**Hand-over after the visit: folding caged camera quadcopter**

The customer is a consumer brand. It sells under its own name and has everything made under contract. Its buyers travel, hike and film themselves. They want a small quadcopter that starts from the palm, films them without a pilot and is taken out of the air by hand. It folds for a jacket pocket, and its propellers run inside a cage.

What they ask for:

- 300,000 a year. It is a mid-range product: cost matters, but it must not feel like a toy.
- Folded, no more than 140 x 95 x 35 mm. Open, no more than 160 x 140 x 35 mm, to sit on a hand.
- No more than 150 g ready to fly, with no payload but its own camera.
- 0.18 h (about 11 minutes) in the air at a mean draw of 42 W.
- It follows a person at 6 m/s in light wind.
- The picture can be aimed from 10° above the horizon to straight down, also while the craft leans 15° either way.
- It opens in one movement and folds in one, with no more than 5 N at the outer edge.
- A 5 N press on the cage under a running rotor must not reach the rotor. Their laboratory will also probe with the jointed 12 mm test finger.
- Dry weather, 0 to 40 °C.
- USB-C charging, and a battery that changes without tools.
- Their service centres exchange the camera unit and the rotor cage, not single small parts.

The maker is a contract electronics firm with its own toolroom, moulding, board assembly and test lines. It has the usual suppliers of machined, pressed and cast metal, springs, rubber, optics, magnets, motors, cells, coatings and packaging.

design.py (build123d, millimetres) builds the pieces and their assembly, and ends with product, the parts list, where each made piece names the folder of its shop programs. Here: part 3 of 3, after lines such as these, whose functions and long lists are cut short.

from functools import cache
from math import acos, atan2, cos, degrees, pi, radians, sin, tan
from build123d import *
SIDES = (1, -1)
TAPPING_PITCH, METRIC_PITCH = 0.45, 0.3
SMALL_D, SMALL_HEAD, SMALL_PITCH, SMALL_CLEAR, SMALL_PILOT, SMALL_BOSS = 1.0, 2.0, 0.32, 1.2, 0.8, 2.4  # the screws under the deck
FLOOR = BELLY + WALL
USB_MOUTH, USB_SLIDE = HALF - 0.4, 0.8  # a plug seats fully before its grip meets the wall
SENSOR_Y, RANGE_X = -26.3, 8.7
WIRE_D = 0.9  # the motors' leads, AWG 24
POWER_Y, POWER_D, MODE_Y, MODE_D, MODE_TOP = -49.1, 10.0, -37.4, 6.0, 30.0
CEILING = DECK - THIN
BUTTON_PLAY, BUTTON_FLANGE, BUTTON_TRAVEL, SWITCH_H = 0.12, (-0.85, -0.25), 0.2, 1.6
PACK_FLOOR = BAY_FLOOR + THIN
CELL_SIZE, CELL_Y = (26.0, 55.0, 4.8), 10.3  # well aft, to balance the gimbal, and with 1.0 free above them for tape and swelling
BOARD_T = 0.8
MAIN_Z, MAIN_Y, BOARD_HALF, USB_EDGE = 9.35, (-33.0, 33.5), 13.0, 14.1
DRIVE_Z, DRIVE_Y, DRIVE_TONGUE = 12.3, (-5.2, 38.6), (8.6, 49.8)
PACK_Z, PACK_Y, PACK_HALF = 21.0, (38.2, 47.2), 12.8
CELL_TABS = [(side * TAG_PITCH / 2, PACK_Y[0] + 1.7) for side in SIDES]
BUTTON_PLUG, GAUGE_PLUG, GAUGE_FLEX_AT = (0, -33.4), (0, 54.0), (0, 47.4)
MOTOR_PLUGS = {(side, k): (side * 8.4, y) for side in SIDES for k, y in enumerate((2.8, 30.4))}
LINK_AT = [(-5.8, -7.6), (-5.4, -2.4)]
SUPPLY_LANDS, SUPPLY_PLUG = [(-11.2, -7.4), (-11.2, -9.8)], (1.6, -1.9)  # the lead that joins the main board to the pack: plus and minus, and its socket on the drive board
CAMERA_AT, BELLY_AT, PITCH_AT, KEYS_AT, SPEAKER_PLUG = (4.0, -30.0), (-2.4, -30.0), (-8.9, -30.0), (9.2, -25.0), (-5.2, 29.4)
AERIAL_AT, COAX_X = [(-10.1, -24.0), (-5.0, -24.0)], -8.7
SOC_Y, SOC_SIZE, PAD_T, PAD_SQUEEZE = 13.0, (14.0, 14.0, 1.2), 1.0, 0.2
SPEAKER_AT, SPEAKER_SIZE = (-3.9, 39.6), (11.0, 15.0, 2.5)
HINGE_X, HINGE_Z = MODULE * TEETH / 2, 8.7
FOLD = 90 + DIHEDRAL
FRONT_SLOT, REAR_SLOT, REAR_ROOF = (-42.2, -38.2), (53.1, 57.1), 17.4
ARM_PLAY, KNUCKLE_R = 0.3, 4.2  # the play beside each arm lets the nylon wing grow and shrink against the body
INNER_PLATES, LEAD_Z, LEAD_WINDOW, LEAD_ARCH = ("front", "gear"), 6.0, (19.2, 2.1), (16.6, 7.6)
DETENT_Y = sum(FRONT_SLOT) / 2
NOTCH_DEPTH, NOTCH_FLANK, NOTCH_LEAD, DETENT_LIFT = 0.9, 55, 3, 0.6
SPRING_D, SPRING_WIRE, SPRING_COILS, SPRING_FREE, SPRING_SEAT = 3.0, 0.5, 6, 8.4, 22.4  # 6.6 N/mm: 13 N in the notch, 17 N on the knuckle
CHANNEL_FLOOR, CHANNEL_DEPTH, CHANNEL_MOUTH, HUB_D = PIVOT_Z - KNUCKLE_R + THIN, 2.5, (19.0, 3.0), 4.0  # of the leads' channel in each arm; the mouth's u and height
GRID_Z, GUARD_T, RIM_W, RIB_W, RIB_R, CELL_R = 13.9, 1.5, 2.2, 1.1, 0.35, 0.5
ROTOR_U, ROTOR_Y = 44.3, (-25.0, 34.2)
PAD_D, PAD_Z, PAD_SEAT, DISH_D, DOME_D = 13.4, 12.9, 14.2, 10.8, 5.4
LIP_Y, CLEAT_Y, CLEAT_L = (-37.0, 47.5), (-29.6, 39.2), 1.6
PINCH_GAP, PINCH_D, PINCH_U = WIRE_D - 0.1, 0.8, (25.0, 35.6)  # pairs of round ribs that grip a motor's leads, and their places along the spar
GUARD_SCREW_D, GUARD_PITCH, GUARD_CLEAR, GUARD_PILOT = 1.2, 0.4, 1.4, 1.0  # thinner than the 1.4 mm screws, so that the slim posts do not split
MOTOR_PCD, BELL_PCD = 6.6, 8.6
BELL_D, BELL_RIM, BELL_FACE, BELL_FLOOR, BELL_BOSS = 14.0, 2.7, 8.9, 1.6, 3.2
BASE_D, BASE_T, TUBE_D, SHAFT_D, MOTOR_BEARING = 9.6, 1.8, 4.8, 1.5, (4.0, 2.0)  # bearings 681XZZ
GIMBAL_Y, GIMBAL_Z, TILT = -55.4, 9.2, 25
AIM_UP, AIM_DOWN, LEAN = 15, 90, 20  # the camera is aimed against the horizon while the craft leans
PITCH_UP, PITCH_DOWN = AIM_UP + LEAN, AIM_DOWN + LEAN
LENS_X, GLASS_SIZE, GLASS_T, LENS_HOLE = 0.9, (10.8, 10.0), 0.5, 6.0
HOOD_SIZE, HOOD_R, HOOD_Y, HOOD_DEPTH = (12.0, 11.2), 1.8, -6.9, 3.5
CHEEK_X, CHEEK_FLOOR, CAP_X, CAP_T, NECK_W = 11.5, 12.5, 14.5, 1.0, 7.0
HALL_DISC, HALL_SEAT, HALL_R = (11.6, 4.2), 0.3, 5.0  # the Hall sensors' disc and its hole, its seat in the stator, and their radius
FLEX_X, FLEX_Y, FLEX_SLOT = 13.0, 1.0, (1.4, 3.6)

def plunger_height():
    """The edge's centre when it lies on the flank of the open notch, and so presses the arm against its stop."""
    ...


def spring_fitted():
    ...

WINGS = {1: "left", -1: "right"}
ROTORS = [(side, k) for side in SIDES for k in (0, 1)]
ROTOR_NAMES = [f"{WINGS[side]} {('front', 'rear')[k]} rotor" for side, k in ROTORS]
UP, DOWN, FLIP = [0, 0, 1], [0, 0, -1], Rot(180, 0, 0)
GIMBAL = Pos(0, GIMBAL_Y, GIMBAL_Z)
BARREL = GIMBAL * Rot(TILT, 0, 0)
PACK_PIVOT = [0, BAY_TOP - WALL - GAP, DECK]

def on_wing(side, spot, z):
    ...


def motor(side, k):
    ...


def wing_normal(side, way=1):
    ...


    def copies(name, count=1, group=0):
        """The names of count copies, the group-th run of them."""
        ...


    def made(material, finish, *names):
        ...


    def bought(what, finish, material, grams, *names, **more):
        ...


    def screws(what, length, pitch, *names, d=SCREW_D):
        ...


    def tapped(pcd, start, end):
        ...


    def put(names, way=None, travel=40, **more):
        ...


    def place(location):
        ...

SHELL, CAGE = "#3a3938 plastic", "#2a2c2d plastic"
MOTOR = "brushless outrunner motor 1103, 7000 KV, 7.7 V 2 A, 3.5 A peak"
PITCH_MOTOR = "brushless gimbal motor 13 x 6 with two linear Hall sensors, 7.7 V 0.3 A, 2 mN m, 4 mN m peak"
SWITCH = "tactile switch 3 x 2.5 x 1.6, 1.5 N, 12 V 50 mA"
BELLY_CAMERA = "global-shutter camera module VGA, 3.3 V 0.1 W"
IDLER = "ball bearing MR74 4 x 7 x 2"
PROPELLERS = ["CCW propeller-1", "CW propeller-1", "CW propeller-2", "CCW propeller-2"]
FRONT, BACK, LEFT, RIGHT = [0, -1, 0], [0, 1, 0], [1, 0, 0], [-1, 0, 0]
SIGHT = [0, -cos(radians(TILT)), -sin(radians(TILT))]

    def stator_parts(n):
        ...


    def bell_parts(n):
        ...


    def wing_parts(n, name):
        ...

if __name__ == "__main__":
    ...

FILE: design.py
    def wing_group(n, side):
        """A whole wing, with its motors' leads laid along the root rail and into the arms."""
        name, above, below = WINGS[side].capitalize(), wing_normal(side), wing_normal(side, -1)
        cage = [put(f"{name} frame-1")]
        for m in (2 * n, 2 * n + 1):
            cage += [put(stator_parts(m) + bell_parts(m), below), put(copies("Motor screw", 3, m), above), put(PROPELLERS[m], below), put(copies("Propeller screw", 3, m), below)]
        cage += [put(f"{name} front arm-1", below), put(f"{name} rear arm-1", below), put(copies("Arm screw", 4, n), above, 8), put(f"Arm magnet-{n + 1}", above),
                 put(f"@{name} grid", below), put(copies("Guard screw", 6, n), below, 8)]
        return [{"group": f"{name} grid", "steps": [put(f"{name} guard-1"), put(f"Closing magnet-{n + 1}", above)]}, {"group": f"{name} cage", "steps": cage}]

    def cable(d, finish, cores, spots, moving=0, carrier="body", flat=()):
        """Cores that lie together and run smoothly through the spots, the first of which move with the carrier; flat: the way in which a ribbon is wide at each spot."""
        spots = [Vector(spot) for spot in spots]
        legs = [(b - a).normalized() for a, b in zip(spots, spots[1:])]
        ways = [(a + b).normalized() for a, b in zip(legs[:1] + legs, legs + legs[-1:])]
        if moving:  # the free span leaves each side along its fixed run
            ways[moving - 1], ways[moving] = legs[moving - 2], legs[moving]
        across, strands = ways[0].cross(Vector(0.1, 0.2, 1)), [[] for _ in range(cores)]
        for k, (spot, way) in enumerate(zip(spots, ways)):
            wide = Vector(flat[k]) if flat else across
            wide = (wide - way * wide.dot(way)).normalized()
            across = wide if wide.dot(across) >= 0 else -wide
            for n, strand in enumerate(strands):
                strand.append([carrier if k < moving else "body", place(Pos(spot + across * d * (n - (cores - 1) / 2))), place(Pos(way))])
        return [{"d": d, "finish": finish, "through": strand} for strand in strands]

    def motor_lead(side, k):
        """A ribbon of three wires: on edge along spar and root rail, down into the arm's channel, flat under the hinge pin and through the plate,
        then on edge again below the louvres, and up beside the boards to its plug. s runs from the arm's face toward the craft's middle."""
        way, y, (plug_x, plug_y), high = 1 - 2 * k, ROTOR_Y[k], MOTOR_PLUGS[side, k], GRID_Z - 1.5 * WIRE_D - 0.05
        face, low = (FRONT_SLOT[1], REAR_SLOT[0])[k] - way * ARM_PLAY, CHANNEL_FLOOR + CHANNEL_MOUTH[1] / 2
        run, normal = way * (CLEAT_Y[k] - face), wing_normal(side)
        spar = [(ROTOR_U - BASE_D / 2, y, high - 0.5), (ROTOR_U - PAD_D / 2, y, high - 0.05), (PINCH_U[1], y, high), (24.4, y, high), (22.4, y, high), (19.9, y - way, high), (18.9, y - way * 3.5, high)]
        swoop = [(19.0, 0.8 * run, high - 0.9), (18.9, 0.57 * run, (high + low) / 2), (18.8, 0.31 * run, low + 0.7)]
        arm = [(u, face + way * s, z) for u, s, z in swoop + [(17.7, -0.3, low), (15.7, -1.6, low), (13.7, -1.9, low)]]
        inside = [(x, face + way * s, z) for x, s, z in ((7.0, 1.0, LEAD_Z + 0.2), (6.8, 4.2, 6.4), (8.2, 5.9, 6.1), (10.5, 6.6, 5.6), (12.4, 7.7, 5.4), (13.3, 10, 5.4), (13.3, 14, 5.3))]
        riser = [(x, plug_y + way * dy, z) for x, dy, z in ((13.3, 2.0, 5.3), (13.3, 5.6, 5.3), (13.3, 8.5, 6.7), (13.6, 10.1, 9.1), (13.9, 10.3, 11.2), (13.3, 9.7, 13.7), (11.2, 8.3, 14.6))]
        plug = [(plug_x + side * 0.7, plug_y + way * 6.0, 14.3), (plug_x, plug_y + way * 2.8, 14.1)]
        across, along = [side, 0, 0], [0, -way, 0]
        flat = ([normal] * (len(spar) + 1) + [[0, -way, 1]] + [normal] * (len(arm) - 2) + [[side, 0, twist] for twist in (0.2, 1.2, 2.5)] + [UP] * len(inside)
                + [along] * 3 + [[side, -way, 0]] + [across] * len(plug))
        spots = [on_wing(side, spot, spot[2]).position for spot in spar + arm] + [(side * x, *rest) for x, *rest in inside + riser] + plug
        return cable(WIRE_D, "black rubber", 3, spots, len(spar + arm), f"{WINGS[side]} wing", flat)

    def from_cheek(side, y, plug):
        """Up the yoke's neck, through the chin, and over the front hinge to the main board."""
        return [(side * x, y, z) for x, y, z in ((13.3, y, 17.5), (13.1, y, 22.6), (12.9, y + 1.2, 23.8), (12.2, -46.6, 23.7), (12, -44.2, 21.6), (11.8, -41, 17.2), (10, -36, 15.4))] + [
            (plug[0], plug[1] - 3, MAIN_TOP + 2.2), (*plug, MAIN_TOP + PLUG_H)]

    def from_belly(x, height):
        """From a sensor forward under the main board, and round its edge to the socket on top."""
        return [(x, SENSOR_Y - 2, FLOOR + height), (x * 0.7, SENSOR_Y - 4.6, 7.4), (BELLY_AT[0] + x / 8, MAIN_Y[0] - 1.4, MAIN_Z), (BELLY_AT[0] + x / 8, MAIN_Y[0], MAIN_TOP + 1.2), (BELLY_AT[0] + x / 8, BELLY_AT[1], MAIN_TOP + PLUG_H)]

    FLEX, COAX = (0.2, "orange plastic", 2), (0.8, "black rubber", 1)
    MAIN_TOP, DRIVE_TOP, PLUG_H, NECK_Y = MAIN_Z + BOARD_T, DRIVE_Z + BOARD_T, 0.8, GIMBAL_Y + FLEX_Y
    CELL_END = CELL_Y + CELL_SIZE[1] / 2

    # Rails: the pack, 7.7 V, gives 5.5 A in the hover and 12 A at full thrust. It goes through a 15 A fuse and its guard on the pack board and two 7 A blades a pole to the drive board,
    #   and by a lead of two AWG 28 wires with a Pico-EZmate plug (2.5 A) to the main board; the link flex carries only signals.
    #   There two converters give 3.3 V: 3 A to the processor, and 1 A to flight controller, cameras, sensors, radio, lights and amplifier.
    #   The drive board has its own 3.3 V, 1 A. The power key or USB starts both 1 A converters, and the flight controller keeps them on and starts the processor's; off, the craft draws about 35 uA.
    #   USB-C, 5 V 3 A, feeds the charger, which senses the cells' fused mid-point, balances them through 100 ohm on the main board, and reports their voltages and temperature to the flight controller.
    # Rotor motors, 2 A and 3.5 A peak: a DRV8316 each (8 A peak) on the drive board, by three AWG 24 wires and a keyed DF65 plug (4 A); they have no encoder, and brake electrically.
    # Pitch motor, 0.3 A: STSPIN233 (1.3 A) on the main board; its two Hall sensors go to the flight controller, by the same gimbal flex.
    # Camera: to the processor by the micro-coaxial bundle that it comes with. The bundle's plug, 2.2 x 1.1 across, is led end first out of the idler bearing before the barrel is closed,
    #   then through cheek, trunnion and sleeve; the bundle lies flat while the barrel enters the yoke. Belly camera and range finder: by the three branches of the belly flex.
    # Keys and lights: button flex to the flight controller, gauge flex to the drive board. Each is over 45 long with its loop, so that it is plugged with the deck held open beside the body.
    #   The power key, like turning the craft over, disarms the four drivers.
    # Speaker: two wires to the amplifier. Antennas: a coaxial lead each to the radio, ahead of the drive board. All sockets of the main and drive boards face up.
    cables = [
        *[motor_lead(*at) for at in ROTORS],
        cable(*FLEX, [(BARREL * Pos(x, y, 0)).position for x, y in ((LENS_X + 5, 2.2), (7.2, 0.6), (9.0, 0))] + [(12.6, GIMBAL_Y, GIMBAL_Z), (13.6, GIMBAL_Y + 0.2, GIMBAL_Z + 1.2)]
              + from_cheek(1, NECK_Y, CAMERA_AT), 3, "camera"),
        cable(*FLEX, [(x, NECK_Y - 0.6, GIMBAL_Z + z) for x, z in ((HALL_SEAT - CHEEK_FLOOR, 4.2), (-13.0, 4.9), (-13.4, 6.2))] + from_cheek(-1, NECK_Y - 0.6, PITCH_AT)),
        cable(*FLEX, [(-13.2, NECK_Y + 0.6, GIMBAL_Z + 6.9)] + from_cheek(-1, NECK_Y + 0.6, (PITCH_AT[0] + 1, PITCH_AT[1]))),
        cable(*FLEX, [(0, BUTTON_PLUG[1] - 2.2, 23.3), (0, -38, 22.4), (0, -35.6, 21.2), (0, -28, 20.8), (0, -26.2, 19.6), (0.4, -28, 18.4), (1.6, -37, 18.0), (2.2, -39, 16.8), (2.8, -37, 15.4),
                      (KEYS_AT[0] - 1, KEYS_AT[1] - 4, MAIN_TOP + 2.2), (*KEYS_AT, MAIN_TOP + PLUG_H)]),
        cable(*FLEX, [(0, GAUGE_PLUG[1] - 2.2, 23.3), (0, 50.4, 21.8), (0, 50.4, 17), (0, 50.7, 10), (0, 48, 7.2), (0, 38, 7.0), (0, 36, 8.8), (0, 38, 10.6), (0, 48, 10.8), (0, 50.3, 12.6), (0, 49.2, 14.0),
                      (*GAUGE_FLEX_AT, DRIVE_TOP + PLUG_H)]),
        cable(*FLEX, [(*LINK_AT[0], MAIN_TOP + PLUG_H), (LINK_AT[0][0], -6.2, 11.8), (LINK_AT[1][0], -5.4, 13.7), (*LINK_AT[1], DRIVE_TOP + PLUG_H)]),
        *[cable(0.6, colour, 1, [(*land, MAIN_TOP), (land[0] + 0.6, land[1], 12.2), (land[0] + 3, land[1], 13.4), (-2.4, land[1], 13.6), (SUPPLY_PLUG[0] + dx - 0.9, land[1] + 1.0, 13.7),
                                  (SUPPLY_PLUG[0] + dx, SUPPLY_PLUG[1] - 2.4, DRIVE_TOP + 0.7)]) for land, dx, colour in zip(SUPPLY_LANDS, (-0.6, 0.6), ("red rubber", "black rubber"))],
        *[cable(*FLEX, from_belly(x, height)) for x, height in ((0, 3.8), (7.5, 4.6), (-7.5, 4.6))],
        *[cable(0.5, colour, 1, [(SPEAKER_PLUG[0] + dx, *spot) for spot in ((43, FLOOR + SPEAKER_SIZE[2]), (40, 7), (36.5, 10), (SPEAKER_PLUG[1] + 2.4, MAIN_TOP + 0.7))]) for dx, colour in ((0.6, "red rubber"), (-0.6, "black rubber"))],
        cable(*COAX, [(-3.8, NECK_Y - 1, 23.5), (-3.8, -46.5, 23.5), (-3.7, -43.6, 23.3), (-3.7, -42, 20.6), (-3.8, -38, 16.4), (-4.6, -32, 14), (AERIAL_AT[1][0], -28, 12.2), (*AERIAL_AT[1], MAIN_TOP + 1.7)]),
        cable(*COAX, [(-4.4, 55, 18.9), (-4.4, 51.8, 19.2), (-4.4, 50.3, 17.2), (-4.8, 50.4, 13), (-6.4, 47.6, 11.2), (COAX_X, 42, 11.6), (COAX_X, 30, 11.8), (COAX_X, -5, 11.8), (COAX_X, -19, 12.0), (*AERIAL_AT[0], MAIN_TOP + 1.7)]),
        # The upper cell's tabs are welded to the top of the pack's board; the lower cell is turned over, and its tabs go to the underside
        *[cable(0.2, "nickel", 1, [(x, CELL_END, PACK_FLOOR + (k + 0.5) * CELL_SIZE[2]), (x, CELL_END + 0.8, PACK_Z - 0.7 + k * (BOARD_T + 1.7)), (x, y, PACK_Z + k * BOARD_T)]) for k in (0, 1) for x, y in CELL_TABS],
    ]
    product = {
        "name": "Folding caged camera quadcopter",
        "yearly": 300000,
        "pieces": {
            **made("PC-ABS", SHELL, "Lower shell", "Upper shell", "Battery tray", "Battery lid", "Power button",
                   "Yoke", "Cheek cap", "Barrel front", "Barrel back"),
            **made("PC-ABS", "black plastic", "Mode button"),
            **made("PA6-GF30", SHELL, "Nose plate", "Front plate", "Gear plate", "Tail plate"),
            **made("PA6-GF30", CAGE, "Left frame", "Right frame", "Left guard", "Right guard", "Left front arm", "Right front arm", "Left rear arm", "Right rear arm"),
            **made("PA6", "#333638 plastic", "CCW propeller", "CW propeller"),
            **made("PC", "clear", "Status lens", "Mode guide", "Gauge guide"),
            **made("acetal (POM)", "white plastic", "Plunger"),
            **made("spring steel", "steel", "Detent spring"),
            **made("stainless steel 304", "stainless steel", "Hinge pin"),
            **made("silicone", "black rubber", "Damper"),
            **made("silicone", "light blue rubber", "Thermal pad"),
            **made("aluminium A380", "black paint", "Camera mount"),
            **made("aluminium 6063-T6", "black anodised", "Heat sink"),
            **made("brass C360", "brass", "Trunnion"),
            **made("FR4", "green", "Main board", "Drive board", "Button board", "Gauge board", "Pack board"),
            **screws("thread-forming screw 1.4 x 4, T4", 4, -TAPPING_PITCH, "Shell screw", "Side screw", "Hinge screw", "Arm screw", "Sink screw", "Main board screw", "Drive board screw"),
            **screws("thread-forming screw 1.2 x 4, T3, wafer head 2.5", 4, -GUARD_PITCH, "Guard screw", d=GUARD_SCREW_D),
            **screws("thread-forming screw 1.4 x 3, T4, wafer head 5", 3, -TAPPING_PITCH, "Catch screw"),
            **screws("thread-forming screw 1 x 3, T2", 3, -SMALL_PITCH, "Deck screw", d=SMALL_D),
            **screws("machine screw M1.4 x 3, T4, with locking patch", 3, METRIC_PITCH, "Motor screw"),
            **screws("machine screw M1.4 x 2.5, T4, with locking patch", 2.5, METRIC_PITCH, "Propeller screw"),
            "Stop pin": {"bought": "ISO2338 1.5x4"},
            "Closing magnet": {"bought": "MAGNET 3.5x2"},
            **bought("NdFeB block magnet 3 x 3 x 1.5", "nickel", "steel", 0.1, "Arm magnet"),
            **bought("NdFeB block magnet 3 x 3 x 1", "nickel", "steel", 0.07, "Keeper magnet"),
            **bought(MOTOR, "black anodised", "aluminium", 0.4, "Motor base", threads=tapped(MOTOR_PCD, 0, -BASE_T)),
            **bought(MOTOR, "blackened steel", "steel", 0.8, "Motor core"),
            **bought(MOTOR, "copper", "copper", 0.7, "Motor winding"),
            **bought(MOTOR, "steel", "steel", 0.12, "Motor bearing"),
            **bought(MOTOR, "black anodised", "aluminium", 1.1, "Motor bell", threads=tapped(BELL_PCD, -BELL_FACE, BELL_FLOOR - BELL_FACE)),
            **bought(MOTOR, "nickel", "steel", 0.6, "Motor magnets"),
            **bought(PITCH_MOTOR, "black anodised", "aluminium", 1.5, "Pitch stator"),
            **bought(PITCH_MOTOR, "steel", "steel", 1.2, "Pitch rotor"),
            **bought(PITCH_MOTOR, "orange plastic", "PET", 0.05, "Angle board"),
            **bought("thin-walled polyester sleeving 2.8", "white plastic", "PET", 0.01, "Cable sleeve"),
            **bought(IDLER, "steel", "bearing steel 100Cr6", 0.1, "Idler inner ring"),
            **bought(IDLER, "steel", "bearing steel 100Cr6", 0.2, "Idler outer ring"),
            **bought("camera module 12 MP 4:3, f/2.4, 90 degrees across the diagonal, with inertial sensor, 3.3 V 0.4 W", "black plastic", "PC", 1.1, "Camera"),
            **bought("coated cover glass 10.8 x 10 x 0.5", "clear", "glass", 0.14, "Window"),
            **bought(BELLY_CAMERA, "black plastic", "PC", 0.5, "Belly camera"),
            **bought(BELLY_CAMERA, "#4a6664 plastic", "PC", 0.03, "Belly lens"),
            **bought("infrared laser emitter module 940 nm with lens, 3.3 V 0.1 W", "black plastic", "PC", 0.35, "Range sender"),
            **bought("infrared time-of-flight receiver module with lens, 3.3 V", "black plastic", "PC", 0.35, "Range receiver"),
            **bought("micro speaker 15 x 11, 8 ohm 0.7 W", "black plastic", "steel", 1.2, "Speaker"),
            **bought("film antenna 2.4 and 5.8 GHz", "black plastic", "PET", 0.05, "Antenna"),
            **bought("video processor module with stacked memory and its own core regulators, BGA 14 x 14, 3.3 V 2.5 W", "black plastic", "PBT-GF30", 0.6, "Processor"),
            **bought("USB Type-C receptacle, 16 pins, 5 V 3 A", "stainless steel", "stainless steel 304", 0.6, "USB socket"),
            **bought("battery connector, blade header, 6 ways at 2 mm, 7 A a blade", "black plastic", "PBT-GF30", 0.5, "Battery contacts"),
            **bought("battery connector, blade receptacle, 6 ways at 2 mm, 7 A a way", "black plastic", "PBT-GF30", 0.5, "Battery socket"),
            **bought(SWITCH, "steel", "PBT-GF30", 0.02, "Switch"),
            **bought(SWITCH, "black plastic", "PBT-GF30", 0.003, "Switch stem"),
            **bought("lithium polymer pouch cell 482655, 3.85 V 1050 mAh 15 C", "aluminium", "aluminium", 16.4, "Cell"),
        },
        "bodies": {
            "body": ["Lower shell-1"],
            "left wing": wing_parts(0, "Left"),
            "right wing": wing_parts(1, "Right"),
            **{name: [*bell_parts(n), PROPELLERS[n], *copies("Propeller screw", 3, n)] for n, name in enumerate(ROTOR_NAMES)},
            "camera": ["Camera mount-1", "Camera-1", "Barrel front-1", "Barrel back-1", "Window-1", "Pitch rotor-1", "Idler outer ring-1"],
            "left plunger": ["Plunger-1"],
            "right plunger": ["Plunger-2"],
            "power key": ["Power button-1", "Switch stem-1"],
            "mode key": ["Mode button-1", "Switch stem-2"],
        },
        # The battery's lid is bonded along the laps of its skirts, which take the pull on the grips in shear. Magnets that face each other go in with opposite poles.
        "joins": [
            *[[name, f"{plate} plate-1", "press"] for n, plates in enumerate((("Nose", "Front"), ("Gear", "Tail"))) for plate in plates for name in copies("Hinge pin", 2, n)],
            *[[magnet, "Lower shell-1", "glue"] for magnet in copies("Keeper magnet", 2)],
            ["Arm magnet-1", "Left rear arm-1", "glue"], ["Arm magnet-2", "Right rear arm-1", "glue"],
            ["Closing magnet-1", "Left guard-1", "glue"], ["Closing magnet-2", "Right guard-1", "glue"],
            *[[name, other, "snap"] for name in copies("Damper", 4) for other in ("Yoke-1", "Lower shell-1")],
            *[[name, "Yoke-1", "glue"] for name in ("Cheek cap-1", "Cheek cap-2", "Pitch stator-1")],
            ["Trunnion-1", "Yoke-1", "glue"], ["Cable sleeve-1", "Trunnion-1", "glue"], ["Stop pin-1", "Yoke-1", "glue"],
            ["Idler outer ring-1", "Camera mount-1", "glue"], ["Window-1", "Barrel front-1", "glue"],
            *[[name, "Camera mount-1", "glue"] for name in ("Pitch rotor-1", "Camera-1", "Barrel front-1", "Barrel back-1")],
            *[[name, "Lower shell-1", "glue"] for name in ("Belly camera-1", "Range sender-1", "Range receiver-1", "Speaker-1", "Antenna-1", "Antenna-2", "Status lens-1")],
            ["Thermal pad-1", "Heat sink-1", "glue"], ["Processor-1", "Main board-1", "solder"], ["USB socket-1", "Main board-1", "solder"],
            ["Battery contacts-1", "Drive board-1", "solder"], ["Switch-1", "Button board-1", "solder"], ["Switch-2", "Button board-1", "solder"],
            ["Mode guide-1", "Upper shell-1", "glue"], ["Gauge guide-1", "Upper shell-1", "glue"],
            ["Cell-1", "Battery tray-1", "glue"], ["Cell-2", "Cell-1", "glue"], ["Battery socket-1", "Pack board-1", "solder"],
            ["Battery lid-1", "Battery tray-1", "glue"], ["Battery tray-1", "Upper shell-1", "snap"],
        ],
        "joints": [
            {"name": "left fold", "type": "hinge", "on": "body", "moves": "left wing", "at": [HINGE_X, DETENT_Y, HINGE_Z], "axis": BACK, "range": [0, FOLD], "lifted": True,
             "holds_by": ["Plunger-1", "Left front arm-1"]},
            {"name": "right fold", "type": "hinge", "on": "body", "moves": "right wing", "at": [-HINGE_X, DETENT_Y, HINGE_Z], "axis": FRONT, "range": [0, FOLD], "lifted": True,
             "holds_by": ["Plunger-2", "Right front arm-1"]},
            *[{"name": name, "type": "hinge", "on": f"{WINGS[side]} wing", "moves": name, "at": place(motor(side, k)), "axis": wing_normal(side)} for name, (side, k) in zip(ROTOR_NAMES, ROTORS)],
            {"name": "pitch", "type": "hinge", "on": "body", "moves": "camera", "at": place(GIMBAL), "axis": LEFT, "range": [-TILT - PITCH_UP, PITCH_DOWN - TILT]},
            *[{"name": f"{WINGS[side]} detent", "type": "slide", "on": "body", "moves": f"{WINGS[side]} plunger", "at": [side * HINGE_X, DETENT_Y, plunger_height()], "axis": UP,
               "range": [-0.2, DETENT_LIFT]} for side in SIDES],
            *[{"name": name, "type": "slide", "on": "body", "moves": name, "at": [0, y, CEILING], "axis": DOWN, "range": [0, BUTTON_TRAVEL], "holds_by": [f"Switch stem-{n + 1}", f"Switch-{n + 1}"]}
              for n, (name, y) in enumerate((("power key", POWER_Y), ("mode key", MODE_Y)))],
        ],
        "stops": [{"joint": "left fold", "at": 0, "between": ["Left front arm-1", "Lower shell-1"]}, {"joint": "right fold", "at": 0, "between": ["Right front arm-1", "Lower shell-1"]},
                  *[{"joint": f"{name} fold", "at": FOLD, "between": [f"{name.capitalize()} front arm-1", "Front plate-1"]} for name in WINGS.values()]],
        "couples": [{"follows": "right fold", "drive": "left fold", "ratio": 1, "between": ["Right rear arm-1", "Left rear arm-1"]}],
        "followers": [{"joint": f"{WINGS[side]} detent", "between": [f"Plunger-{n + 1}", f"{WINGS[side].capitalize()} front arm-1"], "toward": -1} for n, side in enumerate(SIDES)],
        "springs": [{"copy": f"Detent spring-{n + 1}", "from": ["body", [side * HINGE_X, DETENT_Y, SPRING_SEAT]], "to": [f"{WINGS[side]} plunger", [side * HINGE_X, DETENT_Y, SPRING_SEAT - spring_fitted()]]}
                    for n, side in enumerate(SIDES)],
        "cables": [core for cores in cables for core in cores],
        "drives": [
            # 1.36 mN m an ampere, less 0.25 A of idle current. The hover takes about 2.1 mN m at 32,000 rpm, and 7 % more in front, as the centre of mass lies 2 ahead of the rotors' middle.
            # At 40,000 rpm a rotor lifts about 53 g.
            *[{"joint": name, "by": [f"Motor base-{n + 1}", f"Motor bell-{n + 1}"], "rated": 0.0024, "peak": 0.0044, "speed": 40000 * 6} for n, name in enumerate(ROTOR_NAMES)],
            # Direct drive: at 100 rpm, which outruns the craft's own pitching, the motor induces under 0.1 V.
            {"joint": "pitch", "by": ["Pitch stator-1", "Pitch rotor-1"], "rated": 0.002, "peak": 0.004, "speed": 600},
        ],
        "tools": [{"on": "Camera-1", "at": place(BARREL * Pos(LENS_X, HOOD_Y, 0)), "payload_kg": 0}],
        "balances": True,
        "order": [
            put("Lower shell-1"),
            put(copies("Keeper magnet", 2), DOWN),
            put(copies("Detent spring", 2), DOWN),
            put(copies("Plunger", 2), DOWN),
            *wing_group(0, 1),
            *wing_group(1, -1),
            {"group": "rear pins", "steps": [put("Gear plate-1"), put(copies("Hinge pin", 2, 1), BACK)]},
            # The motors' plugs are passed through the inner plates' windows as these go on, and through the shell's arches before the wings go up into it
            {"group": "wings", "steps": [put("Front plate-1"), put(copies("Hinge pin", 2), FRONT), put("@Left cage", FRONT), put("@Right cage", FRONT), put("Nose plate-1", FRONT),
                                         put("@rear pins", FRONT), put("Tail plate-1", BACK)]},
            put("@wings", DOWN),
            put(copies("Hinge screw", 8), DOWN),
            {"group": "barrel", "steps": [put("Camera mount-1"), put(["Idler outer ring-1", "Idler inner ring-1"], LEFT), put("Camera-1", SIGHT), put("Barrel front-1", SIGHT),
                                          put("Barrel back-1", [-v for v in SIGHT]), put("Window-1", SIGHT)]},
            {"group": "gimbal", "steps": [put("Yoke-1"), put(copies("Damper", 4), DOWN), put("@barrel", DOWN), put("Trunnion-1", LEFT), put("Cable sleeve-1", LEFT), put("Stop pin-1", LEFT),
                                          put(["Pitch stator-1", "Pitch rotor-1", "Angle board-1"], RIGHT), put("Cheek cap-1", LEFT), put("Cheek cap-2", RIGHT)]},
            put("@gimbal", DOWN),
            put("Catch screw-1", UP),
            put(["Belly camera-1", "Belly lens-1"], UP),
            put(["Range sender-1", "Range receiver-1", "Speaker-1", "Antenna-1", "Antenna-2", "Status lens-1"], UP),
            put("Heat sink-1", UP),
            put(copies("Sink screw", 2), UP),
            put("Thermal pad-1", UP),
            {"group": "main", "steps": [put("Main board-1"), put("Processor-1", DOWN), put("USB socket-1", UP)]},
            {"put": ["@main"], "path": [[0, 0, PAD_SQUEEZE], [-USB_SLIDE, 0, 0], [0, 0, 40]]},
            put(copies("Main board screw", 4), UP),
            {"group": "drive", "steps": [put("Drive board-1"), put("Battery contacts-1", UP)]},
            put("@drive", UP),
            put(copies("Drive board screw", 4), UP),
            {"group": "keys", "steps": [put("Button board-1"), put(["Switch-1", "Switch stem-1"], UP), put(["Switch-2", "Switch stem-2"], UP)]},
            {"group": "deck", "steps": [put("Upper shell-1"), put(["Mode guide-1", "Gauge guide-1"], DOWN), put(["Power button-1", "Mode button-1"], DOWN), put("@keys", DOWN),
                                        put("Gauge board-1", DOWN), put(copies("Deck screw", 6), DOWN)]},
            put("@deck", UP),
            put(copies("Shell screw", 2), UP),
            put("Side screw-1", LEFT, 8),
            put("Side screw-2", RIGHT, 8),
            {"group": "cells", "steps": [put("Cell-1"), put("Cell-2", UP)]},
            {"group": "protection", "steps": [put("Pack board-1"), put("Battery socket-1", DOWN)]},
            # Cells and board go in together, with the tabs welded on
            {"group": "battery", "steps": [put("Battery tray-1"), put(["@cells", "@protection"], UP), put("Battery lid-1", UP)]},
            put("@battery", UP, turn={"at": PACK_PIVOT, "axis": RIGHT, "angle": 10}),
        ],
        "show": [
            {"move": {"left fold": FOLD}, "seconds": 1.2},
            {"move": {"left fold": 0}, "seconds": 1.2},
            {"move": {"mode key": BUTTON_TRAVEL}, "seconds": 0.2},
            {"move": {"mode key": 0, "power key": BUTTON_TRAVEL, "pitch": -TILT}, "light": True, "seconds": 0.6},
            *[{"move": {"power key": 0, "pitch": pitch, **{name: turns * 360 * side * (1 - 2 * k) for name, (side, k) in zip(ROTOR_NAMES, ROTORS)}}, "seconds": 1.5, "steady": True}
              for turns, pitch in ((4, AIM_DOWN - TILT), (8, -TILT - AIM_UP))],
        ],
        "spec": {"size": [145, 127, 30], "grams": 125, "volts": 7.7, "watts": 42, "run_hours": 0.18},
    }
